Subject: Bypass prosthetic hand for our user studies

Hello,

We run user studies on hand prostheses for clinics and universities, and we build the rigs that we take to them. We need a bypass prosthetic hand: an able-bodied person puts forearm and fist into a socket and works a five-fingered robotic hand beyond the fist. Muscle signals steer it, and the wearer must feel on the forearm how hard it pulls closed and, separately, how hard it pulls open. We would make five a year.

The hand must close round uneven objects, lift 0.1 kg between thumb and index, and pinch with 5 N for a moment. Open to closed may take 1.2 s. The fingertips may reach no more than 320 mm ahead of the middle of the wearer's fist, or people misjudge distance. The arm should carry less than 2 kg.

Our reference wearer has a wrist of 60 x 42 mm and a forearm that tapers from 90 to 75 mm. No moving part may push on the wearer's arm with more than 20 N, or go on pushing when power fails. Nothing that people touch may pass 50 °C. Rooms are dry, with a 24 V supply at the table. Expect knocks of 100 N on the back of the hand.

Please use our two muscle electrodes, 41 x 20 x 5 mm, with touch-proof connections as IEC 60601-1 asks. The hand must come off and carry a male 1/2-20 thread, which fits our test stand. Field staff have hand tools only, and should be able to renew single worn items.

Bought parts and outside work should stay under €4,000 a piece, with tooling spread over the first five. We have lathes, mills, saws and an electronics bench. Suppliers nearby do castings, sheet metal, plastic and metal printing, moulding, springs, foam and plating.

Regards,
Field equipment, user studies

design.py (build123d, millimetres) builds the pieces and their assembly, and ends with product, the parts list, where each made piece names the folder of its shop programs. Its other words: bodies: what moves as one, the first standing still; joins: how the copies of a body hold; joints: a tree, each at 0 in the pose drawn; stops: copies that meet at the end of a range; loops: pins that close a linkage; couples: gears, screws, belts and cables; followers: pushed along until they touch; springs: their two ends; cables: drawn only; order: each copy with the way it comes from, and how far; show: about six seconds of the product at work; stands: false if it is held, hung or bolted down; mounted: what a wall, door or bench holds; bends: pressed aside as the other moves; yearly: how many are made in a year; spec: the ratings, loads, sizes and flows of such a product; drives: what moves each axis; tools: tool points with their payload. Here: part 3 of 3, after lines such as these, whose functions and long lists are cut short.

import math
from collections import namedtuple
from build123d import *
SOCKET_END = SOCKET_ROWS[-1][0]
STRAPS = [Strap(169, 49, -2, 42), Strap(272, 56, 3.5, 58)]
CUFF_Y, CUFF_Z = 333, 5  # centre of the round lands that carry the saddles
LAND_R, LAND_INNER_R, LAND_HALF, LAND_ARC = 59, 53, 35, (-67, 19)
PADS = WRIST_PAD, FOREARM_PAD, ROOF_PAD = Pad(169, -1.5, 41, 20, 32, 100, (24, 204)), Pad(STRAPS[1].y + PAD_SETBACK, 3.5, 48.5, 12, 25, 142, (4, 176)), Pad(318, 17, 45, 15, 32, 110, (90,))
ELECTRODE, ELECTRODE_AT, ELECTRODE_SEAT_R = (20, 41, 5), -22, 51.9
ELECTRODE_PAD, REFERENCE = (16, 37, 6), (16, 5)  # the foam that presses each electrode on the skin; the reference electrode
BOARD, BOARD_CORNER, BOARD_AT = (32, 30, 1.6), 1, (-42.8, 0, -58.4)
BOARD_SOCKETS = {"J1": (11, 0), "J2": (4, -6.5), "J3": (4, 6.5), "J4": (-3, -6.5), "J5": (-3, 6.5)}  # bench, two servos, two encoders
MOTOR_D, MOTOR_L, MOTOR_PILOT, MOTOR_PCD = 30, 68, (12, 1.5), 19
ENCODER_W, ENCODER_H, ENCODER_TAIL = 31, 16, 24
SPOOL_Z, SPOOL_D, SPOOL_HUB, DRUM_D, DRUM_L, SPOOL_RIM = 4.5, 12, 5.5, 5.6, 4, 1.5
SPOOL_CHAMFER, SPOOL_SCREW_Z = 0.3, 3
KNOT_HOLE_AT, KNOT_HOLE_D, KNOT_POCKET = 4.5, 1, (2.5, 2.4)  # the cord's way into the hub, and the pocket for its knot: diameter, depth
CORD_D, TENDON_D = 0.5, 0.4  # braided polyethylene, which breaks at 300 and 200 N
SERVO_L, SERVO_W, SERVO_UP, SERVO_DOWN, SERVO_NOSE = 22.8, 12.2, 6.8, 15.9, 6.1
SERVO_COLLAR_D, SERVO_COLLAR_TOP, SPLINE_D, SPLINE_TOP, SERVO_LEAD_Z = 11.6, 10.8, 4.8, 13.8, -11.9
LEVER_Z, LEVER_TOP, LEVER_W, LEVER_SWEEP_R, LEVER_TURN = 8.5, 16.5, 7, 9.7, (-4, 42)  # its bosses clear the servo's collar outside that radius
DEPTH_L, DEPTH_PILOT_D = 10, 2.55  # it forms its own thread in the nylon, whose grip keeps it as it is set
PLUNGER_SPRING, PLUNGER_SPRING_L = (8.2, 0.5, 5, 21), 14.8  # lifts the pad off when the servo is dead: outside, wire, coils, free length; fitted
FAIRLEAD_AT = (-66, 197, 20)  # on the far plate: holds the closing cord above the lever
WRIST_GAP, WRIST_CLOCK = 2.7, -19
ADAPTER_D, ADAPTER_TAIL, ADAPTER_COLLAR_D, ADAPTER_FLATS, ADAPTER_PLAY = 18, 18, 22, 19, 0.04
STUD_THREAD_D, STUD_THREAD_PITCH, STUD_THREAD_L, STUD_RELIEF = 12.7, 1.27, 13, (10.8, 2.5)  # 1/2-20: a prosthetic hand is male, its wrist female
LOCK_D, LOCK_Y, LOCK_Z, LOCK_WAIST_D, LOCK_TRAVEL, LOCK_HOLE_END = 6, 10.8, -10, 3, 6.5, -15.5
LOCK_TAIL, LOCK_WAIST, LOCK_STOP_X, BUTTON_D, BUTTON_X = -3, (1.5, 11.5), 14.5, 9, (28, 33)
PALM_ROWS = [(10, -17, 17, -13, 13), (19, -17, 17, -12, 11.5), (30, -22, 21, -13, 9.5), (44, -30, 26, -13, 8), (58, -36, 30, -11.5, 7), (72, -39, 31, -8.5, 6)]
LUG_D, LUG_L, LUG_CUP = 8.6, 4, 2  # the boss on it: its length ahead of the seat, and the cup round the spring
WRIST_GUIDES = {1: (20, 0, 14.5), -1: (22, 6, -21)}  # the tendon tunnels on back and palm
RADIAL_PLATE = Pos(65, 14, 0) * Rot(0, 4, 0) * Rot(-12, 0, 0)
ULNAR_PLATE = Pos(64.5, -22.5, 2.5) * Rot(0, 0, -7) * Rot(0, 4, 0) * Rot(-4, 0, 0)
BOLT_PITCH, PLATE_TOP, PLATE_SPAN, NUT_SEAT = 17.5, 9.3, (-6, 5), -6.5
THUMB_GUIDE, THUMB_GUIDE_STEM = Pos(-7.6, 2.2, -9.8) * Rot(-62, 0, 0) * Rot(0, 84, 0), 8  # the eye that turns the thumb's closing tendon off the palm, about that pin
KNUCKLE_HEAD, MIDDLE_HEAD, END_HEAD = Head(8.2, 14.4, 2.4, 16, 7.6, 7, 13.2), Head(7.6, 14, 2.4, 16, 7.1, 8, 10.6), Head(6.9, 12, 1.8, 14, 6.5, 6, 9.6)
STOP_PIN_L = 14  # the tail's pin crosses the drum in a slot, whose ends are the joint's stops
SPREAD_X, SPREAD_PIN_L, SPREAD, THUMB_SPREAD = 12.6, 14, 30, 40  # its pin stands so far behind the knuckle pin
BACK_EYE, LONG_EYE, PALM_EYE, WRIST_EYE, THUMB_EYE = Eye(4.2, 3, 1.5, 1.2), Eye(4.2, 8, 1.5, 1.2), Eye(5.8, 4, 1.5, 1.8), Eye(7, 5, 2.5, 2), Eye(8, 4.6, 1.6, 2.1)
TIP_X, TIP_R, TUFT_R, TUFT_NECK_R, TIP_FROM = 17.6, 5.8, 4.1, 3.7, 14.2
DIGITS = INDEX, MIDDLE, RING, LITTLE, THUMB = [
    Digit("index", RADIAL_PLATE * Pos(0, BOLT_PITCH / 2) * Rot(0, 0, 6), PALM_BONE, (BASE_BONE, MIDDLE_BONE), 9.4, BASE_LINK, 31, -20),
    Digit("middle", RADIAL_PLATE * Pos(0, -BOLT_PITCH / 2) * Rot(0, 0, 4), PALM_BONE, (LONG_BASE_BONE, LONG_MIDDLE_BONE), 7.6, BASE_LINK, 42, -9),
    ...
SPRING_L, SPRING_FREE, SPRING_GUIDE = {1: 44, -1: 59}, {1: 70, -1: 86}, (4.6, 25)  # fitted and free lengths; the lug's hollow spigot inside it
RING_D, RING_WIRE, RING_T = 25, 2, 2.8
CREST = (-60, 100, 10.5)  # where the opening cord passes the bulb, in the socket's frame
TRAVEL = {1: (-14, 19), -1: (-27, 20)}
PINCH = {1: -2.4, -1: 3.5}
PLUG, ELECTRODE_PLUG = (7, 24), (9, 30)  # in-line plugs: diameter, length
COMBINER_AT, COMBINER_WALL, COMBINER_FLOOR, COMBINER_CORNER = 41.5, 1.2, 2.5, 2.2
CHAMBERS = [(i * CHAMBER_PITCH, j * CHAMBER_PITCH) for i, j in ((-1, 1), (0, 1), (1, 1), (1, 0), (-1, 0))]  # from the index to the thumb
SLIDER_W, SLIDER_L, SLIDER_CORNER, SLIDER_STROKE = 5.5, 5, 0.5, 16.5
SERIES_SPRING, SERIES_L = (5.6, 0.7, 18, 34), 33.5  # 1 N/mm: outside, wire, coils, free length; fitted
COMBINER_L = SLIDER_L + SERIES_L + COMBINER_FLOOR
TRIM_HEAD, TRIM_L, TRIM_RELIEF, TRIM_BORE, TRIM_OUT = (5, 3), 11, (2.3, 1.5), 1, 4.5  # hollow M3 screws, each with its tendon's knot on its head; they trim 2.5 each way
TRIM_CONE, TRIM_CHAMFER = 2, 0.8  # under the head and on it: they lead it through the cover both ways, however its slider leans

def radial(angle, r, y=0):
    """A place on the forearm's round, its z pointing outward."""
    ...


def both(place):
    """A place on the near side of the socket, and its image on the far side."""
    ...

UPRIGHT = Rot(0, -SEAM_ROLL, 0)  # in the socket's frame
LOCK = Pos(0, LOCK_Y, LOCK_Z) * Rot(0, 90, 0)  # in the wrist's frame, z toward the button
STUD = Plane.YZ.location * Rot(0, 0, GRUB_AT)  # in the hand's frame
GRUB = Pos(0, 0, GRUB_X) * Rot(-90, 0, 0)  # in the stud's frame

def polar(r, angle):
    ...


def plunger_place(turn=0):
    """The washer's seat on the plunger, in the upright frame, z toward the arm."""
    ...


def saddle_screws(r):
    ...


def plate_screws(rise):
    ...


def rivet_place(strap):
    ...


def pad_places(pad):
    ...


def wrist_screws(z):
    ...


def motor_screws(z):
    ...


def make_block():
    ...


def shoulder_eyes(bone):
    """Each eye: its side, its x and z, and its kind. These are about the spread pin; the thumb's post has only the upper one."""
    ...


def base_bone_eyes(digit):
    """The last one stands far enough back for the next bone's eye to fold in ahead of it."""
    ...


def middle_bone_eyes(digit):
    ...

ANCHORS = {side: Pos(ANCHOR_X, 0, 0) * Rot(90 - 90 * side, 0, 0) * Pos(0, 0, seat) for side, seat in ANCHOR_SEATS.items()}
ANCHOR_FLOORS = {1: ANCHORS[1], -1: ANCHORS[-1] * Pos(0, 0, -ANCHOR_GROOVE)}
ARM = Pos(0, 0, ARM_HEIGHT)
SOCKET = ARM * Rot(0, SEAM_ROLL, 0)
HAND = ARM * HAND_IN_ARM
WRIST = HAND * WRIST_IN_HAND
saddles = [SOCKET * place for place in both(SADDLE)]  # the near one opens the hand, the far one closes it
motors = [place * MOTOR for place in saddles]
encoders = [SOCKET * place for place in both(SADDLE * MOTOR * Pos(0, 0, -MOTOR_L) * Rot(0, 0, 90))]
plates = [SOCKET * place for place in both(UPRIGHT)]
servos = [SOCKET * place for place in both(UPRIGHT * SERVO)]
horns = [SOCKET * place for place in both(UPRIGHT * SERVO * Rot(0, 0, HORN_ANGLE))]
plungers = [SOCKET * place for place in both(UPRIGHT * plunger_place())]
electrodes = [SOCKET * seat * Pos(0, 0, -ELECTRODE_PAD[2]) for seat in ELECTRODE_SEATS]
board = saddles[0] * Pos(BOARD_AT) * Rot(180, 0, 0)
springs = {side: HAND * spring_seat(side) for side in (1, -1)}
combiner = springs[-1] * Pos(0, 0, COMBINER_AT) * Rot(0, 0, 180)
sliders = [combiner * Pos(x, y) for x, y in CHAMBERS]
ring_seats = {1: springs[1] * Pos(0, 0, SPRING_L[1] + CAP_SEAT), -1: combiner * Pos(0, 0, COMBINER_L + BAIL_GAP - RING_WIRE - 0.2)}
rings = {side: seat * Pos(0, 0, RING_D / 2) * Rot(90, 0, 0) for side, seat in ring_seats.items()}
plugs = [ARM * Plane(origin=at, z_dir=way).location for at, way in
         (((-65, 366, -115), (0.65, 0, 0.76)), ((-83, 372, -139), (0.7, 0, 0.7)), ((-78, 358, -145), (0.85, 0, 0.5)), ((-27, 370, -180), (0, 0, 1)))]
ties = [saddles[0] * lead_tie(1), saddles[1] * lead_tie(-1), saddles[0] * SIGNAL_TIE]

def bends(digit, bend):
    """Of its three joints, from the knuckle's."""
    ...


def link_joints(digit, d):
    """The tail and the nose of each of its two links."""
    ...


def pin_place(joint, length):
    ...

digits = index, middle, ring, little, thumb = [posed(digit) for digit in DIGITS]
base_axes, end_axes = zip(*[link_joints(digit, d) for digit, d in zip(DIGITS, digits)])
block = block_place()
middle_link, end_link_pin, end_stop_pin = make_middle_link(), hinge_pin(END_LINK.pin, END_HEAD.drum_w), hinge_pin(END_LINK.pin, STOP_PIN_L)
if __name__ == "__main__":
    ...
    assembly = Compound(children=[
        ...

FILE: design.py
        *[pin_place(tail, STOP_PIN_L) * end_stop_pin for tail, _ in end_axes],  # End stop pin
        *[pin_place(nose, END_HEAD.drum_w) * end_link_pin for _, nose in end_axes],  # End link pin
        block * make_block(),  # Block-1
    ])


# ================================================================ The product
def at(place, x=0, y=0, z=0):
    return [round(v, 3) for v in (place * Pos(x, y, z)).position]


def way(place, x=0, y=0, z=0):
    return [round(v, 5) for v in ((place * Pos(x, y, z)).position - place.position).normalized()]


def copies(piece, *numbers):
    return [f"{piece}-{n}" for n in numbers]


def made(name, material, finish, **more):
    return {name: {"folder": name.lower().replace(" ", "_"), "material": material, "finish": finish, **more}}


def bought(name, what, finish=None, **more):
    return {name: {"bought": what, **({"finish": finish} if finish else {}), **more}}


def thread(d, pitch, start, end, male=False):
    return {"male": male, "d": d, "pitch": pitch, "from": list(start), "to": list(end)}


WHITE, IVORY = "#f2f1ec plastic", "#efe8d2 plastic"
MOTOR_UNIT = "coreless DC motor 30 x 68, 60 W, 48 V winding, 0.088 N m, with optical encoder 5000 counts"
SERVO_UNIT = "micro servo 23 x 12 x 29 with metal gears and two-armed horn, 5 V, 0.18 N m"
BONES = ["Palm", "Metacarpal", "Short metacarpal", "Knuckle", "Saddle bone", "Proximal phalanx", "Long proximal phalanx", "Ring proximal phalanx", "Short proximal phalanx",
         "Thumb metacarpal", "Middle phalanx", "Long middle phalanx", "Ring middle phalanx", "Short middle phalanx", "Thumb phalanx", "Distal phalanx"]
LINKS = ["Proximal link", "Long proximal link", "Short proximal link", "Thumb base link", "Middle link", "Long middle link", "Short middle link", "Thumb end link"]
pieces = {
    **made("Socket", "PA12", "white paint"),
    **{name: entry for bone in BONES for name, entry in made(bone, "PA12", IVORY).items()},
    **{name: entry for part in ("Saddle", "Far saddle", "Bridge", "Servo plate", "Far servo plate", "Palm plate", "Combiner", "Combiner cover")
       for name, entry in made(part, "PA12", WHITE).items()},
    **made("Lever", "PA12", "#2f7fd6 plastic"),
    **made("Far lever", "PA12", "#2f7fd6 plastic"),
    **made("Plunger", "PA12", "#2f7fd6 plastic"),
    **made("Slider", "PA6", WHITE, threads=[thread(3, 0.5, (0, 0, 0), (0, 0, SLIDER_L))]),
    **made("Trim screw", "brass C360", "brass", threads=[thread(3, 0.5, (0, 0, TRIM_CONE + TRIM_RELIEF[1]), (0, 0, TRIM_L), male=True)]),
    **made("Spool", "aluminium 6061-T6", "aluminium"),
    **made("Wrist body", "aluminium 6061-T6", "aluminium"),
    **made("Wrist adapter", "stainless steel 303", "stainless steel", threads=[thread(STUD_THREAD_D, STUD_THREAD_PITCH, (0, 0, WRIST_GAP), (0, 0, -ADAPTER_TAIL))]),
    **made("Palm stud", "aluminium 6061-T6", "aluminium", threads=[thread(STUD_THREAD_D, STUD_THREAD_PITCH, (0, 0, -STUD_RELIEF[1]), (0, 0, -STUD_THREAD_L), male=True)]),
    **made("Release pin", "stainless steel 303", "blackened steel"),
    **made("Wrist washer", "foam", "black foam"),
    **{name: entry for part in ("Liner", "Wrist pad", "Forearm pad", "Roof pad", "Electrode pad") for name, entry in made(part, "foam", "white foam").items()},
    **{name: entry for link in LINKS for name, entry in made(link, "stainless spring steel 301", "stainless steel").items()},
    **made("Spread buffer", "rubber NR", "#ebe0bd plastic"),
    **made("Spring cap", "PA12", "#3a3a3c plastic"),
    **made("Fingertip", "silicone", "#ecd3bd plastic"),
    **{name: entry for part in ("Release spring", "Tendon spring", "Far tendon spring", "Series spring", "Plunger spring")
       for name, entry in made(part, "stainless steel 304", "stainless steel").items()},
    **made("Junction board", "FR4", "green"),
    **bought("Motor stator", MOTOR_UNIT, "black paint", material="steel", grams=195,
             threads=[thread(2.5, 0.45, hole.position, (hole * Pos(0, 0, -5)).position) for hole in motor_screws(0)]),
    **bought("Motor rotor", MOTOR_UNIT, "steel", material="steel", grams=65),
    **bought("Encoder", MOTOR_UNIT, "#2b2c2f plastic", material="PC", grams=18),
    **bought("Servo case", SERVO_UNIT, "#2a2128 plastic", material="PA6-GF30", grams=12.7),
    **bought("Servo output", SERVO_UNIT, "brass", material="brass", grams=0.7),
    **bought("Servo horn", SERVO_UNIT, "white plastic", material="acetal (POM)", grams=0.4),
    **bought("Electrode", "surface EMG bar electrode with preamplifier, 41 x 20 x 5, +-5 V", "light grey plastic", material="PC", grams=6),
    **bought("Reference electrode", "stainless dome skin electrode 16 x 5 with lead", "stainless steel", material="stainless steel 316", grams=3),
    **bought("Wrist strap", "hook-and-loop cinch strap 25 x 380", "white fabric", material="fabric", grams=7),
    **bought("Cuff strap", "hook-and-loop cinch strap 25 x 420", "white fabric", material="fabric", grams=8),
    **bought("Strap loop", "rectangular wire loop for 25 mm webbing", "nickel", material="steel", grams=2.2),
    **bought("Key ring", "nickel-plated key ring, 25 across, two flat turns", "nickel", material="spring steel", grams=2.8),
    **bought("Signal plug", "in-line plug, 9 ways, keyed, 2 A", "#2f7fd6 plastic", material="PA6", grams=4),
    **bought("Electrode plug", "touch-proof medical push-pull plug, 7 ways, screened, with a key of its own", "#24508f plastic", material="PA6", grams=6),
    **bought("Motor plug", "in-line plug, 2 ways, 5 A, key A", "white plastic", material="PA6", grams=4),
    **bought("Far motor plug", "in-line plug, 2 ways, 5 A, key B", "white plastic", material="PA6", grams=4),
    **bought("Cable tie", "nylon cable tie 2.5 x 100, cut short", "black plastic", material="PA6", grams=0.1),
    **bought("Block", "painted wooden test block 25 x 25 x 25", "#d2352b paint", material="beech", grams=10, prop=True),
    **bought("Skin pad", "FOOT 8x3"),
    **bought("Bearing outer ring", "BEARING 684"),
    **bought("Bearing inner ring", "BEARING 684"),
    **bought("Rivet", "RIVET 4x5", "brass"),
    **bought("Insert", "INSERT M3x4"),
    **bought("Mount screw", "ISO7045 M3x6"),
    **bought("Motor screw", "ISO4762 M2.5x8"),
    **bought("Spool screw", "ISO4026 M3x4"),
    **bought("Bridge screw", "TAPPING 2.9x13"),
    **bought("Board screw", "TAPPING 2.2x6.5"),
    **bought("Servo screw", "TAPPING 2.2x9.5"),
    **bought("Lever screw", "TAPPING 2.2x6.5"),
    **bought("Cover screw", "TAPPING 2.2x6.5"),

    **bought("Depth screw", "thread-forming hexagon head screw M3 x 10, DIN 7500", "zinc steel", material="steel", grams=0.9, threads=[thread(3, -0.5, (0, 0, 0), (0, 0, -DEPTH_L), male=True)]),
    **bought("Depth washer", "large plain washer 3.2 x 9 x 0.8, ISO 7093", "zinc steel", material="steel", grams=0.35),
    **bought("Wrist screw", "ISO4762 M3x20"),
    **bought("Stop screw", "ISO4026 M3x8"),
    **bought("Grub screw", "ISO4026 M3x12", "blackened steel"),
    **bought("Palm bolt", "ISO7045 M3x20", "#6b7078 paint"),
    **bought("Palm nut", "ISO4032 M3"),
    **bought("Tendon screw", "ISO7045 M2x4", "blackened steel"),
    **bought("Tendon insert", "INSERT M2x4"),
    **bought("Wrist dowel", "ISO2338 5x16"),
    **bought("Knuckle pin", "knurled hinge pin 3 x 16, knurl at one end", "stainless steel", material="stainless steel 303", grams=0.9),
    **bought("Middle pin", "knurled hinge pin 3 x 16, knurl at one end", "stainless steel", material="stainless steel 303", grams=0.9),
    **bought("End pin", "knurled hinge pin 3 x 14, knurl at one end", "stainless steel", material="stainless steel 303", grams=0.8),
    **bought("Spread pin", "knurled hinge pin 3 x 14, knurl at one end", "stainless steel", material="stainless steel 303", grams=0.8),
    **bought("Stop pin", "hardened knurled pin 2.5 x 14, knurl at one end", "stainless steel", material="stainless steel 420", grams=0.53),
    **bought("Link pin", "hardened knurled pin 2.5 x 8, knurl at one end", "stainless steel", material="stainless steel 420", grams=0.3),
    **bought("End stop pin", "hardened knurled pin 2 x 14, knurl at one end", "stainless steel", material="stainless steel 420", grams=0.35),
    **bought("End link pin", "hardened knurled pin 2 x 6, knurl at one end", "stainless steel", material="stainless steel 420", grams=0.15),
}

# The bones of each digit from the palm outward, and its two links
CHAINS = [("Metacarpal-1", "Proximal phalanx-1", "Middle phalanx-1", "Proximal link-1", "Middle link-1"),
          ("Metacarpal-2", "Long proximal phalanx-1", "Long middle phalanx-1", "Long proximal link-1", "Long middle link-1"),
          ("Metacarpal-3", "Ring proximal phalanx-1", "Ring middle phalanx-1", "Proximal link-2", "Middle link-2"),
          ("Short metacarpal-1", "Short proximal phalanx-1", "Short middle phalanx-1", "Short proximal link-1", "Short middle link-1"),
          ("Palm-1", "Thumb metacarpal-1", "Thumb phalanx-1", "Thumb base link-1", "Thumb end link-1")]
STRAP_NAMES, SPRING_NAMES = ["Wrist strap-1", "Cuff strap-1"], {1: "Tendon spring-1", -1: "Far tendon spring-1"}
KNUCKLES = [*copies("Knuckle", 1, 2, 3, 4), "Saddle bone-1"]
SIDES = [(1, "opening", 1, "Saddle-1", "Servo plate-1", "Lever-1"), (2, "closing", -1, "Far saddle-1", "Far servo plate-1", "Far lever-1")]
SPOOL_TURN = math.degrees(2 / (DRUM_D + CORD_D))  # degrees of the motor for 1 mm of cord
DROP, LIFT = 140, 150
TURNS = {side: [int(mm * SPOOL_TURN) for mm in ends] for side, ends in TRAVEL.items()}  # the motors' angles at the ends of the travel
PLUNGER_TRAVEL = [round(plunger_place(turn).position.X - plunger_place().position.X, 2) for turn in LEVER_TURN]

bodies, joins, joints, stops, loops, couples, followers, drives, elastics, pressed, cables, work = {"socket": []}, [], [], [], [], [], [], [], [], [], [], []
open_hand = {"closing motor": TURNS[-1][0], "opening motor": TURNS[1][1]}


def cable(d, finish, *stations):
    """Each station: body, place, point and heading in that place."""
    cables.append({"d": d, "finish": finish, "through": [[body, at(place, *point), way(place, *heading)] for body, place, point, heading in stations]})


def cores(d, finishes, *stations):
    """A flat lead: its cores lie side by side along x."""
    for k, finish in enumerate(finishes):
        cable(d, finish, *[(body, Pos(d * (k - (len(finishes) - 1) / 2), 0, 0) * place, *rest) for body, place, *rest in stations])


def over(body, joint, r, angle):
    """A station on the round of a joint, heading outward along the finger."""
    x, z = polar(r, angle)
    return body, joint, (x, 0, z), (z, 0, -x)


def taut(first, last):
    """Two stations on the socket that keep a tendon straight between those two."""
    a, b = ((place * Pos(*point)).position for _, place, point, _ in (first, last))
    return [("socket", Pos(point), (0, 0, 0), tuple(b - a)) for point in (a + (b - a).normalized() * 4, b - (b - a).normalized() * 4)]


def tendon_start(side, n):
    """From the ring, or from the trim screw and over the combiner's rear face; then through spring, lug and the tunnel on the wrist, five strands side by side."""
    (y, z), (u, v), guide = polar(0.55, 72 * n), CHAMBERS[n - 1], Vector(WRIST_GUIDES[side])
    start = [("opening ring", ring_seats[1], (y, z, 0), (0, 0, -1))] if side == 1 else [
        (f"{DIGITS[n - 1].name} slider", combiner, (u, v, -TRIM_OUT - TRIM_HEAD[1]), (0, 0, 1)), ("closing ring", combiner, (u, v, COMBINER_L - COMBINER_FLOOR), (0, 0, 1)),
        ("closing ring", combiner, (u / 2, v / 2, COMBINER_L + TENDON_D), (-u, -v, 0)), ("closing ring", combiner, (u / 12, v / 12, COMBINER_L - COMBINER_FLOOR), (0, 0, -1))]
    return [*start, ("socket", springs[side], (y, z, -LUG_L / 2), (0, 0, -1)), ("socket", HAND, tuple(guide + (0, y, z)), (1, 0, -0.15 * side))]


def hinge(name, on, moves, place, now, low, high, **more):
    joints.append({"name": name, "type": "hinge", "on": on, "moves": moves, "at": at(place), "axis": way(place, y=1), "range": [round(low - now, 2), round(high - now, 2)], **more})


# Fingers. Each has two tendons, and any one can be renewed alone. The opening one is hitched on its ring by a spliced loop, drawn taut, wound twice round the upper
# screw of the tip and clamped on its insert with 0.12 N m. The closing one is looped round the lower screw and knotted on its trim screw, which is set so that all five sliders lift together
ALONG = (1, 0, 0)
THUMB_WAY = [((22.6, 1.8, 14.2), (1, 1.5, -0.3)), ((27, 11, 10.6), (0.4, 1, -0.3)), ((32, 22.3, 0), (0.3, 0.1, -1)), ((35, 21.8, -8), (0.4, -0.3, -1))]  # its opening tendon, round the palm's edge
for n, (digit, d, (root, base, second, *links)) in enumerate(zip(DIGITS, digits, CHAINS), 1):
    name, knuckle_name, end = digit.name, KNUCKLES[n - 1], f"Distal phalanx-{n}"
    chain = [f"{name} knuckle", f"{name} base", f"{name} middle", f"{name} tip"]
    tip_screws, tip_inserts, buffer_pair = (copies(piece, 2 * n - 1, 2 * n) for piece in ("Tendon screw", "Tendon insert", "Spread buffer"))
    bodies[chain[0]] = [knuckle_name, f"Spread pin-{n}", f"Knuckle pin-{n}", f"Stop pin-{n}"]
    bodies[chain[1]] = [base, f"Middle pin-{n}", f"End stop pin-{n}"]
    bodies[chain[2]] = [second, f"End pin-{n}", f"Link pin-{n}"]
    bodies[chain[3]] = [end, f"Fingertip-{n}", *tip_screws, *tip_inserts, f"End link pin-{n}"]
    joins += [[pin, bodies[body][0], "press"] for body in chain for pin in bodies[body] if " pin-" in pin or pin in tip_inserts]
    joins += [[f"Fingertip-{n}", end, "snap"], *[[buffer_name, root, "glue"] for buffer_name in buffer_pair]]
    pressed += [[buffer_name, knuckle_name] for buffer_name in buffer_pair]

    spread = THUMB_SPREAD if d is thumb else SPREAD
    neighbours = {f"{other.name} spread": SPREAD if k < n else -SPREAD for k, other in enumerate(DIGITS[:4], 1) if k != n and d is not thumb}
    hinge(f"{name} spread", "socket", chain[0], d.spread * Rot(90, 0, 0), 0, -spread, spread, after={**open_hand, **neighbours})
    stops += [{"joint": f"{name} spread", "at": limit, "between": [knuckle_name, root]} for limit in (-spread, spread)]
    now, (low, high) = bends(digit, digit.pose), (bends(digit, limit) for limit in digit.link.travel)
    for k, (joint, place) in enumerate((("bend", d.head), ("middle joint", d.middle), ("end joint", d.end))):
        hinge(f"{name} {joint}", chain[k], chain[k + 1], place, now[k], low[k], high[k])
    for k, (link_name, (tail, nose)) in enumerate(zip(links, link_joints(digit, d))):
        body = f"{chain[k + 1]} link"
        bodies[body] = [link_name]
        hinge(body, chain[k], body, tail, now[k], low[k] - 8, high[k] + 8)
        loops.append({"between": [body, chain[k + 2]], "at": at(nose), "axis": way(nose, y=1)})
    stops.append({"joint": f"{name} bend", "at": round(low[0] - now[0], 2), "between": [base, knuckle_name]})
    # A digit follows the closing ring until it meets something, as thumb and index meet each other; from there its slider takes the rest of the stroke.
    couples.append({"follows": f"{name} bend", "drive": "closing ring", "ratio": (digit.opened - digit.pose) / TRAVEL[-1][0], "cable": True})
    slide, slider_place = f"{name} slider", sliders[n - 1]
    bodies[slide] = [f"Slider-{n}", f"Trim screw-{n}"]
    joints.append({"name": slide, "type": "slide", "on": "closing ring", "moves": slide, "at": at(slider_place), "axis": way(slider_place, z=1), "range": [0, SLIDER_STROKE]})
    stops += [{"joint": slide, "at": limit, "between": [f"Slider-{n}", other]} for limit, other in ((0, "Combiner cover-1"), (SLIDER_STROKE, "Combiner-1"))]
    elastics.append({"copy": f"Series spring-{n}", "from": [slide, at(slider_place, z=SLIDER_L)], "to": ["closing ring", at(slider_place, z=SLIDER_L + SERIES_L)]})

    eyes = lambda side: [[(body, place, (x, 0, z), ALONG) for face, x, z, _ in row if face == side] for body, place, row in
                         (("socket", d.spread, shoulder_eyes(digit.palm_bone)),
                          (chain[1], d.base, base_bone_eyes(digit)), (chain[2], d.middle, middle_bone_eyes(digit)))]
    back, palm_side = eyes(1), eyes(-1)
    opening, closing = tendon_start(1, n), tendon_start(-1, n)
    if d is thumb:
        back[0][:0] = [("socket", HAND, point, heading) for point, heading in THUMB_WAY]
        post, eye = ("socket", d.root, (-7, 7.2, -3.6), (-0.1, -0.5, -1)), d.root * THUMB_GUIDE
        palm_side[0] = [*taut(closing[-1], post), post, ("socket", eye, (0, 0, 0.5), ALONG), ("socket", eye, (THUMB_EYE.length / 2 - 0.1, 0, 2), (0.5, 0, 1))]
    else:
        aside = 3.8 if n % 2 == 0 else -3.8
        back[0][:0] = [("socket", d.root, (x, aside, PLATE_TOP + 0.5), ALONG) for x in (PLATE_SPAN[0] - 2, PLATE_SPAN[1] - 2)]
        palm_side[0][:0] = taut(closing[-1], palm_side[0][0])
    wraps = [[over(chain[k], place * Rot(0, -now[k], 0), head.drum_r + 0.3, 100), over(chain[k + 1], place, head.drum_r + 0.3, 75)]
             for k, (place, head) in enumerate(((d.base, KNUCKLE_HEAD), (d.middle, MIDDLE_HEAD), (d.end, END_HEAD)))]
    anchor = lambda side: (chain[3], d.end * ANCHOR_FLOORS[side], (-1.4, 0, TENDON_D / 2), ALONG)
    cable(TENDON_D, "#9a9a90 plastic", *opening, *back[0], *wraps[0], *back[1], *wraps[1], *back[2], *wraps[2], anchor(1))
    cable(TENDON_D, "#9a9a90 plastic", *closing, *palm_side[0], *palm_side[1], *palm_side[2], anchor(-1))

# Motors, rings and feedback servos: the near side opens the hand, the far side closes it
# Spool, motor and stop screws, the grub screw, the wrist adapter and the palm nuts are set with threadlocker
# Each cord ends in a spliced loop that is run onto its split ring, and off it again before the hand is unplugged
RING_HOLDERS = {1: ["Spring cap-1"], -1: ["Combiner-1", "Combiner cover-1", *copies("Cover screw", 1, 2), *copies("Series spring", 1, 2, 3, 4, 5)]}
joins += [["Key ring-1", "Spring cap-1", "snap"], ["Key ring-2", "Combiner-1", "linked"]]
for n, name, side, saddle_name, plate_name, lever_name in SIDES:
    motor, servo, pusher = motors[n - 1], servos[n - 1], plungers[n - 1]
    paid_out, wound = TURNS[side]
    bodies[f"{name} rotor"] = [f"Motor rotor-{n}", f"Spool-{n}", f"Spool screw-{n}", f"Bearing inner ring-{n}"]
    bodies[f"{name} ring"] = [f"Key ring-{n}", *RING_HOLDERS[side]]
    bodies[f"{name} feedback lever"] = [f"Servo output-{n}", f"Servo horn-{n}", lever_name, *copies("Lever screw", 2 * n - 1, 2 * n)]
    bodies[f"{name} plunger"] = [f"Plunger-{n}", f"Skin pad-{n}", f"Depth screw-{n}", f"Depth washer-{n}", f"Plunger spring-{n}"]
    joins += [[f"Bearing outer ring-{n}", f"Bridge-{n}", "glue"], [f"Skin pad-{n}", f"Plunger-{n}", "glue"],
              [f"Liner-{n}", "Socket-1", "glue"], [f"Electrode-{n}", f"Electrode pad-{n}", "glue"], [f"Strap loop-{n}", STRAP_NAMES[n - 1], "linked"],
              [STRAP_NAMES[n - 1], "Socket-1", "tie"]]  # riveted on, drawn through its loop and laid back on its own hooks
    joints += [{"name": f"{name} motor", "type": "hinge", "on": "socket", "moves": f"{name} rotor", "at": at(motor), "axis": way(motor, z=-side), "range": [paid_out, wound]},
               {"name": f"{name} ring", "type": "slide", "on": "socket", "moves": f"{name} ring", "at": at(rings[side]), "axis": way(springs[side], z=1), "slack": True, "range": list(TRAVEL[side])},
               {"name": f"{name} feedback", "type": "hinge", "on": "socket", "moves": f"{name} feedback lever", "at": at(servo), "axis": way(servo, z=-side), "range": list(LEVER_TURN)},
               {"name": f"{name} plunger", "type": "slide", "on": "socket", "moves": f"{name} plunger", "at": at(pusher), "axis": way(pusher, z=1), "range": PLUNGER_TRAVEL}]
    followers.append({"joint": f"{name} plunger", "between": [f"Depth screw-{n}", lever_name], "toward": -1})
    elastics.append({"copy": f"Plunger spring-{n}", "from": [f"{name} plunger", at(pusher)], "to": ["socket", at(pusher, z=PLUNGER_SPRING_L)]})
    couples.insert(0, {"follows": f"{name} ring", "drive": f"{name} motor", "ratio": 1 / SPOOL_TURN, "cable": True, "drum": f"Spool-{n}"})
    elastics.append({"copy": SPRING_NAMES[side], "from": ["socket", at(springs[side])], "to": [f"{name} ring", at(springs[side], z=SPRING_L[side])]})
    drives += [{"joint": f"{name} motor", "by": [f"Motor stator-{n}", f"Motor rotor-{n}"], "rated": 0.088, "peak": 0.188, "speed": 900, "brake": False},
               {"joint": f"{name} feedback", "by": [f"Servo case-{n}", f"Servo output-{n}"], "rated": 0.06, "peak": 0.18, "speed": 600, "brake": False}]
    drum_foot, cord_r = SPOOL_Z + SPOOL_HUB, (DRUM_D + CORD_D) / 2
    turns = [(f"{name} rotor", motor, (*polar(cord_r, side * 60 * k), drum_foot + 0.4 + 0.1 * k), (*polar(side, side * 60 * k + 90), 0)) for k in range(1, 15)]
    work.append({"drive": f"{name} motor", "by": "motor", "out": f"{name} ring", "travel": (wound - paid_out) / SPOOL_TURN, "newtons": 20, "rated": 88})
    passes = ("socket", SOCKET, CREST, (0, -1, 0)) if side == 1 else ("socket", plates[1], (FAIRLEAD_AT[0], -FAIRLEAD_AT[1], FAIRLEAD_AT[2]), (0, 1, 0))
    cable(CORD_D, "#e6e6e0 plastic", *[(f"{name} rotor", motor, (KNOT_HOLE_AT, 0, z), (0, 0, 1)) for z in (SPOOL_Z + SPOOL_SCREW_Z, drum_foot - 0.3)], *turns,  # knotted in the hub, and wound two and a half times
          ("socket", motor, (-cord_r, 0, drum_foot + DRUM_L / 2), (0, -side, 0)), ("socket", motor, (-1, -side * 40, drum_foot + DRUM_L / 2), (0.1, -side, 0)),
          passes, (f"{name} ring", ring_seats[side], (0, 0, RING_D), (0, 0, -1)))

# Pads. The roof pad is glued on one side of the slit, and the other side slides over it
PAD_NAMES = [*copies("Wrist pad", 1, 2), *copies("Forearm pad", 1, 2), "Roof pad-1"]
joins += [[pad, "Socket-1", "glue"] for pad in PAD_NAMES + copies("Electrode pad", 1, 2, 3)] + [["Reference electrode-1", "Electrode pad-3", "glue"]]

# Wrist release
bodies["release"] = ["Release pin-1"]
joints.append({"name": "wrist release", "type": "slide", "on": "socket", "moves": "release", "at": at(WRIST * LOCK), "axis": way(WRIST * LOCK, z=-1), "range": [0, LOCK_TRAVEL]})
stops += [{"joint": "wrist release", "at": end, "between": ["Release pin-1", "Stop screw-1"]} for end in (0, LOCK_TRAVEL)]
joins += [["Palm stud-1", "Palm-1", "glue"], ["Wrist washer-1", "Wrist body-1", "glue"], ["Wrist dowel-1", "Wrist body-1", "press"]]
joins += [[f"Insert-{k}", "Socket-1", "press"] for k in range(1, 20)]  # knurled, and melted in with a hot tip

bodies["block"] = ["Block-1"]
joints.append({"name": "block", "type": "slide", "on": "socket", "moves": "block", "at": at(block), "axis": way(block, y=-1), "range": [-DROP, LIFT], "loose": True, "after": open_hand})

# Electrics. Controller, amplifiers, supplies and the latching stop button, which cuts the amplifiers and the servos' 5 V, stand on the bench.
#   24 V, 2 x 3.5 A peak: one linear current amplifier for each motor, by a motor plug that fits only its own lead and 2 x 0.5 mm2; a mean of 1 A keeps the housings under 45 deg C
#   5 V, 2 A, through the stop button: by the signal plug to pin 1 of J1 on the junction board, and through F1 to the servos (J2, J3, 0.8 A each at stall)
#   5 V, 0.2 A, from ahead of the stop button: to pin 3 of J1, and through F2 and L1 to the encoders (J4, J5, 0.06 A each), which so go on counting in a stop
#   two servo pulses and four encoder channels: between the controller and J1, by the signal plug
#   +-5 V, 10 mA, isolated: from the muscle-signal amplifier to both electrodes and back, and its common to the reference electrode, by the electrode plug, which fits no other socket
#   Homing, at power-up: the opening motor draws the index onto its open stop with 1.5 A, 26 N, while the closing motor keeps its cord taut with 0.1 A; both counts are set there
#   In use the motor that pays out keeps 0.3 A, which holds all five series springs off their stops
SERVO_CORES = ["#5a3220 plastic", "#b8281e plastic", "#d9701f plastic"]  # ground, 5 V, pulse
socket_of = lambda ref: ("socket", board, (*BOARD_SOCKETS[ref], BOARD[2] + 0.2), (0, 0, -1))
below = lambda ref: ("socket", board, (*BOARD_SOCKETS[ref], BOARD[2] + 11), (0, 0, -1))
via = lambda point, heading: ("socket", ARM, point, heading)
into = lambda plug, x=0, y=0, size=PLUG: ("socket", plug, (x, y, size[1] / 2), (0, 0, -1))
tied = lambda k, x, y: ("socket", ties[k], (x, y, 0), (0, 0, 1))
round_rim = lambda k, rear: ("socket", saddles[k], (-63, rear * 41, -38), (-0.4, -rear, -0.8))
servo_lead = lambda servo: ("socket", servo, (SERVO_NOSE, 0, SERVO_LEAD_Z), ALONG)
encoder_lead = lambda place: ("socket", place, (ENCODER_TAIL + 12, 0, -ENCODER_H / 2), ALONG)
motor_lead = lambda place: ("socket", place, (MOTOR_D / 2, 0, 3), ALONG)
electrode_lead = lambda place, side: [("socket", place, (0, side * y, -ELECTRODE[2] / 2 - dip), (0, side, 0)) for y, dip in ((ELECTRODE[1] / 2, 0), (SOCKET_END - CUFF_Y + 2, 2))]
cores(1.1, SERVO_CORES, servo_lead(servos[0]), via((-52, 262, -38), (0.4, 0.8, -0.6)), via((-34, 292, -62), (0.2, 0.8, -0.5)), via((-36, 322, -78), (-0.1, 1, 0)), below("J2"), socket_of("J2"))
cores(1.1, SERVO_CORES, servo_lead(servos[1]), via((18, 258, -62), (-0.7, 0.7, -0.2)), via((-12, 296, -72), (-0.5, 0.8, -0.3)), via((-30, 320, -82), (-0.6, 0.8, 0)), below("J3"), socket_of("J3"))
cable(2.4, "#6b4a3a plastic", encoder_lead(encoders[0]), via((-74, 402, -78), (0.2, 0, -1)), via((-62, 376, -88), (0.5, -1, 0)), via((-49, 346, -80), (0.2, -0.8, 0.4)), below("J5"), socket_of("J5"))
cable(2.4, "#6b4a3a plastic", encoder_lead(encoders[1]), via((22, 388, -94), (-1, 0, 0)), via((-22, 350, -90), (-0.9, -0.5, 0)), below("J4"), socket_of("J4"))
cable(3.5, "#3a3a3c plastic", (*socket_of("J1")[:3], (0, 0, 1)), tied(2, 1.1, 0), via((-40, 369, -88), (-0.55, 0, -0.8)), into(plugs[0]))
cable(2.4, "#b5561f plastic", motor_lead(encoders[0]), tied(0, 0.8, -0.8), via((-40, 374, -66), (0, 0.5, -1)), via((-46, 372, -112), (-0.5, -0.3, -0.8)), into(plugs[2]))
cable(2.4, "#7a3526 plastic", motor_lead(encoders[1]), tied(1, 0.8, 0.8), via((3, 368, -100), (-0.4, 0.1, -0.9)), via((-22, 370, -138), (-0.4, 0, -0.9)), into(plugs[3]))
cable(1.6, "#8a8a8a plastic", *electrode_lead(electrodes[0], 1), round_rim(0, 1), tied(0, 0.5, 1.4), via((-36, 378, -62), (0, 0.5, -1)), via((-54, 378, -108), (-0.5, 0, -0.8)), into(plugs[1], 0.9, 0, ELECTRODE_PLUG))
cable(1.6, "#8a8a8a plastic", *electrode_lead(electrodes[1], -1), round_rim(1, -1), tied(1, 0.5, -1.4), via((-10, 378, -76), (-0.8, 0.2, -0.5)), via((-50, 381, -106), (-0.7, -0.1, -0.7)), into(plugs[1], -0.9, 0, ELECTRODE_PLUG))
cable(1, "#8a8a8a plastic", *[("socket", electrodes[2], (0, y, -REFERENCE[1] / 4), (0, 1, 0)) for y in (REFERENCE[0] / 2, SOCKET_END - CUFF_Y + 2)],
      ("socket", saddles[0], (-40, 44, -52), (-1, -0.2, -0.1)), ("socket", saddles[0], (-63, 29, -52), (0, -1, -0.4)), tied(0, 1.9, 0.9),
      via((-33, 381, -64), (0, 0.5, -1)), via((-52, 383, -110), (-0.6, -0.1, -0.8)), into(plugs[1], 0, 1.3, ELECTRODE_PLUG))
joins += [[f"Cable tie-{k}", holder, "tie"] for k, holder in enumerate(("Saddle-1", "Far saddle-1", "Saddle-1"), 1)]


def put(names, place=None, travel=30, **heading):
    """A step of the order: those copies come along a direction of that place."""
    return {"put": names if isinstance(names, list) else [names], **({"from": way(place, **heading), "travel": travel} if place else {})}


def digit_steps(n):
    """Pinned together from the tip inward: each link goes into its drum, and the next bone slides over it."""
    digit, d, (_, base, second, base_link, end_link) = DIGITS[n - 1], digits[n - 1], CHAINS[n - 1]
    back = [[round(v, 5) for v in (tail.position - nose.position).normalized()] for tail, nose in link_joints(digit, d)]
    along = lambda name, k: {"put": [name], "from": back[k], "travel": digit.lengths[k] + 20}
    pin = lambda name: put(name, d.head, 20, y=1)
    anchors = [put(f"{piece}-{2 * n - k}", d.end * ANCHORS[side], z=1) for piece in ("Tendon insert", "Tendon screw") for k, side in ((1, 1), (0, -1))]
    return [put(f"Distal phalanx-{n}"), *anchors, put(f"Fingertip-{n}", d.end, x=1),
            along(end_link, 1), pin(f"End link pin-{n}"), along(second, 1), pin(f"End pin-{n}"),
            along(base_link, 0), pin(f"Link pin-{n}"), along(base, 0), pin(f"Middle pin-{n}"), pin(f"End stop pin-{n}"),
            put(KNUCKLES[n - 1], d.head, x=-1), pin(f"Knuckle pin-{n}"), pin(f"Stop pin-{n}")]


def spread_steps(n):
    """The buffers go on the shoulder, and the digit is pinned against them."""
    d, name = digits[n - 1], DIGITS[n - 1].name
    return [put(copies("Spread buffer", 2 * n - 1, 2 * n), d.spread, 15, x=1), {"group": name, "steps": digit_steps(n)}, put(f"@{name}", d.spread, x=1), put(f"Spread pin-{n}", d.spread, 16, z=1)]


hand_steps = [put("Palm-1"), put("Palm stud-1", WRIST, 35, z=-1), put("Grub screw-1", HAND * STUD * GRUB, z=1), put("Wrist adapter-1", WRIST, z=-1), *spread_steps(5)]
for n, digit, d in zip((4, 3, 2, 1), DIGITS[3::-1], digits[3::-1]):
    hand_steps += [{"group": f"{digit.name} ray", "steps": [put(CHAINS[n - 1][0]), *spread_steps(n)]}, put(f"@{digit.name} ray", d.root, 60, x=1)]
hand_steps += [put(f"Palm plate-{n}", HAND * place, z=1) for n, place in enumerate((RADIAL_PLATE, ULNAR_PLATE), 1)]
for n, d in enumerate(digits[:4], 1):
    hand_steps += [put(f"Palm nut-{n}", d.root, 8, z=-1), put(f"Palm bolt-{n}", d.root, z=1)]

order = [put("Socket-1")]
mount_holes = [place * hole for place in saddles for hole in saddle_screws(LAND_R)] + [SOCKET * side for hole in plate_screws(0) for side in both(UPRIGHT * hole)]
order += [put(f"Insert-{k}", hole, 25, z=1) for k, hole in enumerate(mount_holes + [WRIST * hole for hole in wrist_screws(0)], 1)]
order += [put("Wrist body-1", WRIST, z=1), put(copies("Wrist screw", 1, 2, 3), WRIST, z=1), put("Release spring-1", WRIST * LOCK, 60, z=1),
          put("Release pin-1", WRIST * LOCK, 50, z=1), put("Stop screw-1", WRIST, z=1), put("Wrist dowel-1", WRIST, z=1), put("Wrist washer-1", WRIST, z=1)]
for n, strap, strap_name in zip((1, 2), STRAPS, STRAP_NAMES):
    order += [{"put": [strap_name], "in_place": "wound"}, {"put": [f"Strap loop-{n}"], "in_place": "threaded"},
              put(f"Rivet-{n}", SOCKET * rivet_place(strap), z=1)]
linings = [*zip(PAD_NAMES, [SOCKET * place * radial(0, 1) for pad in PADS for place in pad_places(pad)]), *zip(copies("Electrode pad", 1, 2, 3), electrodes),
           *zip(["Electrode-1", "Electrode-2", "Reference electrode-1"], electrodes), *zip(copies("Liner", 1, 2), electrodes)]
order += [{"put": [part], "path": [[6 * v for v in way(place, z=-1)], [0, round(SOCKET_END + 50 - place.position.Y), 0]]} for part, place in linings]  # through the cuff
for n, name, side, saddle_name, plate_name, lever_name in SIDES:
    motor, servo, horn, pusher = motors[n - 1], servos[n - 1], horns[n - 1], plungers[n - 1]
    junction = [put("Junction board-1", board, z=1), put(copies("Board screw", 1, 2), board, z=1)] if side == 1 else []
    unit = [put(saddle_name), *junction, put([f"Motor stator-{n}", f"Motor rotor-{n}", f"Encoder-{n}"], motor, 100, z=-1), put(copies("Motor screw", *range(4 * n - 3, 4 * n + 1)), motor, z=1),
            put(f"Spool-{n}", motor, z=1), put(f"Spool screw-{n}", motor, x=-1),
            {"group": f"{name} bridge", "steps": [put(f"Bridge-{n}"), put([f"Bearing outer ring-{n}", f"Bearing inner ring-{n}"], motor, 10, z=-1)]},
            put(f"@{name} bridge", motor, z=1), put(copies("Bridge screw", 2 * n - 1, 2 * n), motor, z=1)]
    order += [{"group": f"{name} motor unit", "steps": unit}, put(f"@{name} motor unit", saddles[n - 1], x=-1)]
    order += [put(f"Mount screw-{k}", mount_holes[k - 1], 15, z=1) for k in range(6 * n - 5, 6 * n + 1)]
    unit = [put(plate_name), put([f"Servo case-{n}", f"Servo output-{n}"], plates[n - 1], x=-1), put(copies("Servo screw", 2 * n - 1, 2 * n), servo, z=1),
            put(f"Plunger-{n}", pusher, z=1), put(f"Skin pad-{n}", pusher, z=1), *[put(f"{piece}-{n}", pusher, z=-1) for piece in ("Plunger spring", "Depth washer", "Depth screw")],
            {"group": f"{name} lever", "steps": [put(lever_name), put(f"Servo horn-{n}", horn, z=1), put(copies("Lever screw", 2 * n - 1, 2 * n), horn, z=1)]},
            {"put": [f"@{name} lever"], "path": [[6 * v for v in way(horn, z=1)], [30 * v for v in way(pusher, z=-1)]]}]
    order += [{"group": f"{name} feedback unit", "steps": unit}, put(f"@{name} feedback unit", pusher, z=-1), *[put(f"Mount screw-{k}", mount_holes[k - 1], 15, z=1) for k in (12 + n, 14 + n)]]
order += [{"group": "hand", "steps": hand_steps}, {**put("@hand", WRIST, 40, z=1), "aside": {"Release pin-1": [v * LOCK_TRAVEL for v in way(WRIST * LOCK, z=-1)]}}]
order += [put(SPRING_NAMES[1], springs[1], z=1), put("Spring cap-1", springs[1], 10, z=1), put("Key ring-1", springs[1], 10, z=1), put(SPRING_NAMES[-1], springs[-1], z=1)]
unit = [put("Combiner-1"), *[put(copies(piece, 1, 2, 3, 4, 5), combiner, COMBINER_L, z=-1) for piece in ("Series spring", "Slider")], put("Combiner cover-1", combiner, z=-1),
        put(copies("Cover screw", 1, 2), combiner, z=-1), put(copies("Trim screw", 1, 2, 3, 4, 5), combiner, z=-1)]
order += [{"group": "combiner", "steps": unit}, put("@combiner", combiner, z=1), {"put": ["Key ring-2"], "in_place": "threaded"}]
order += [{"put": [f"Cable tie-{k}"], "in_place": "tied"} for k in (1, 2, 3)]
order += [put(["Signal plug-1", "Electrode plug-1", "Motor plug-1", "Far motor plug-1"], ARM, 60, y=1), put("Block-1", block, 60, y=-1)]

opened = {**open_hand, "closing feedback": 0, "opening feedback": 40}
holding = dict.fromkeys(opened, 0)
pinching = {"closing motor": round(PINCH[-1] * SPOOL_TURN), "opening motor": round(PINCH[1] * SPOOL_TURN), "closing feedback": 40, "opening feedback": 0}

product = {
    "name": "Tendon-driven bypass prosthetic hand with haptic feedback",
    "yearly": 5,
    "pieces": pieces,
    "bodies": bodies,
    "joins": joins,
    "joints": joints,
    "stops": stops,
    "loops": loops,
    "couples": couples,
    "followers": followers,
    "bends": pressed,
    "drives": drives,
    "springs": [{"copy": "Release spring-1", "from": ["socket", at(WRIST * LOCK, z=LOCK_HOLE_END)], "to": ["release", at(WRIST * LOCK, z=LOCK_TAIL)]}, *elastics],
    "cables": cables,
    "tools": [{"on": "Fingertip-1", "at": at(index.end, TIP_X, 0, -TIP_R), "payload_kg": 0.1}],
    "order": order,
    "show": [{"move": opened, "seconds": 1.3}, {"move": {"block": -DROP}, "seconds": 0.4}, {"move": pinching, "seconds": 1.3}, {"move": opened, "seconds": 1.3},
             {"move": {"block": 0}, "seconds": 0.6}, {"move": {**holding, "closing feedback": 40}, "seconds": 1.3}],
    "stands": False,
    "mounted": ["Socket-1"],  # worn on the forearm
    "spec": {"grams": 1600,
             "volts": 24, "mates": [["Palm stud-1", "1/2-20"], ["Wrist adapter-1", "1/2-20"]], "work": work,
             "loads": [{"on": "Palm-1", "newtons": 100, "way": way(HAND, z=-1), "at": at(HAND, PALM_ROWS[-2][0])},  # a knock on the back of the hand
                       *[{"on": f"Distal phalanx-{n}", "newtons": 5, "way": way(digits[n - 1].end, z=1), "at": at(digits[n - 1].end, TIP_X)} for n in (1, 5)]]},  # the pinch at peak current
}
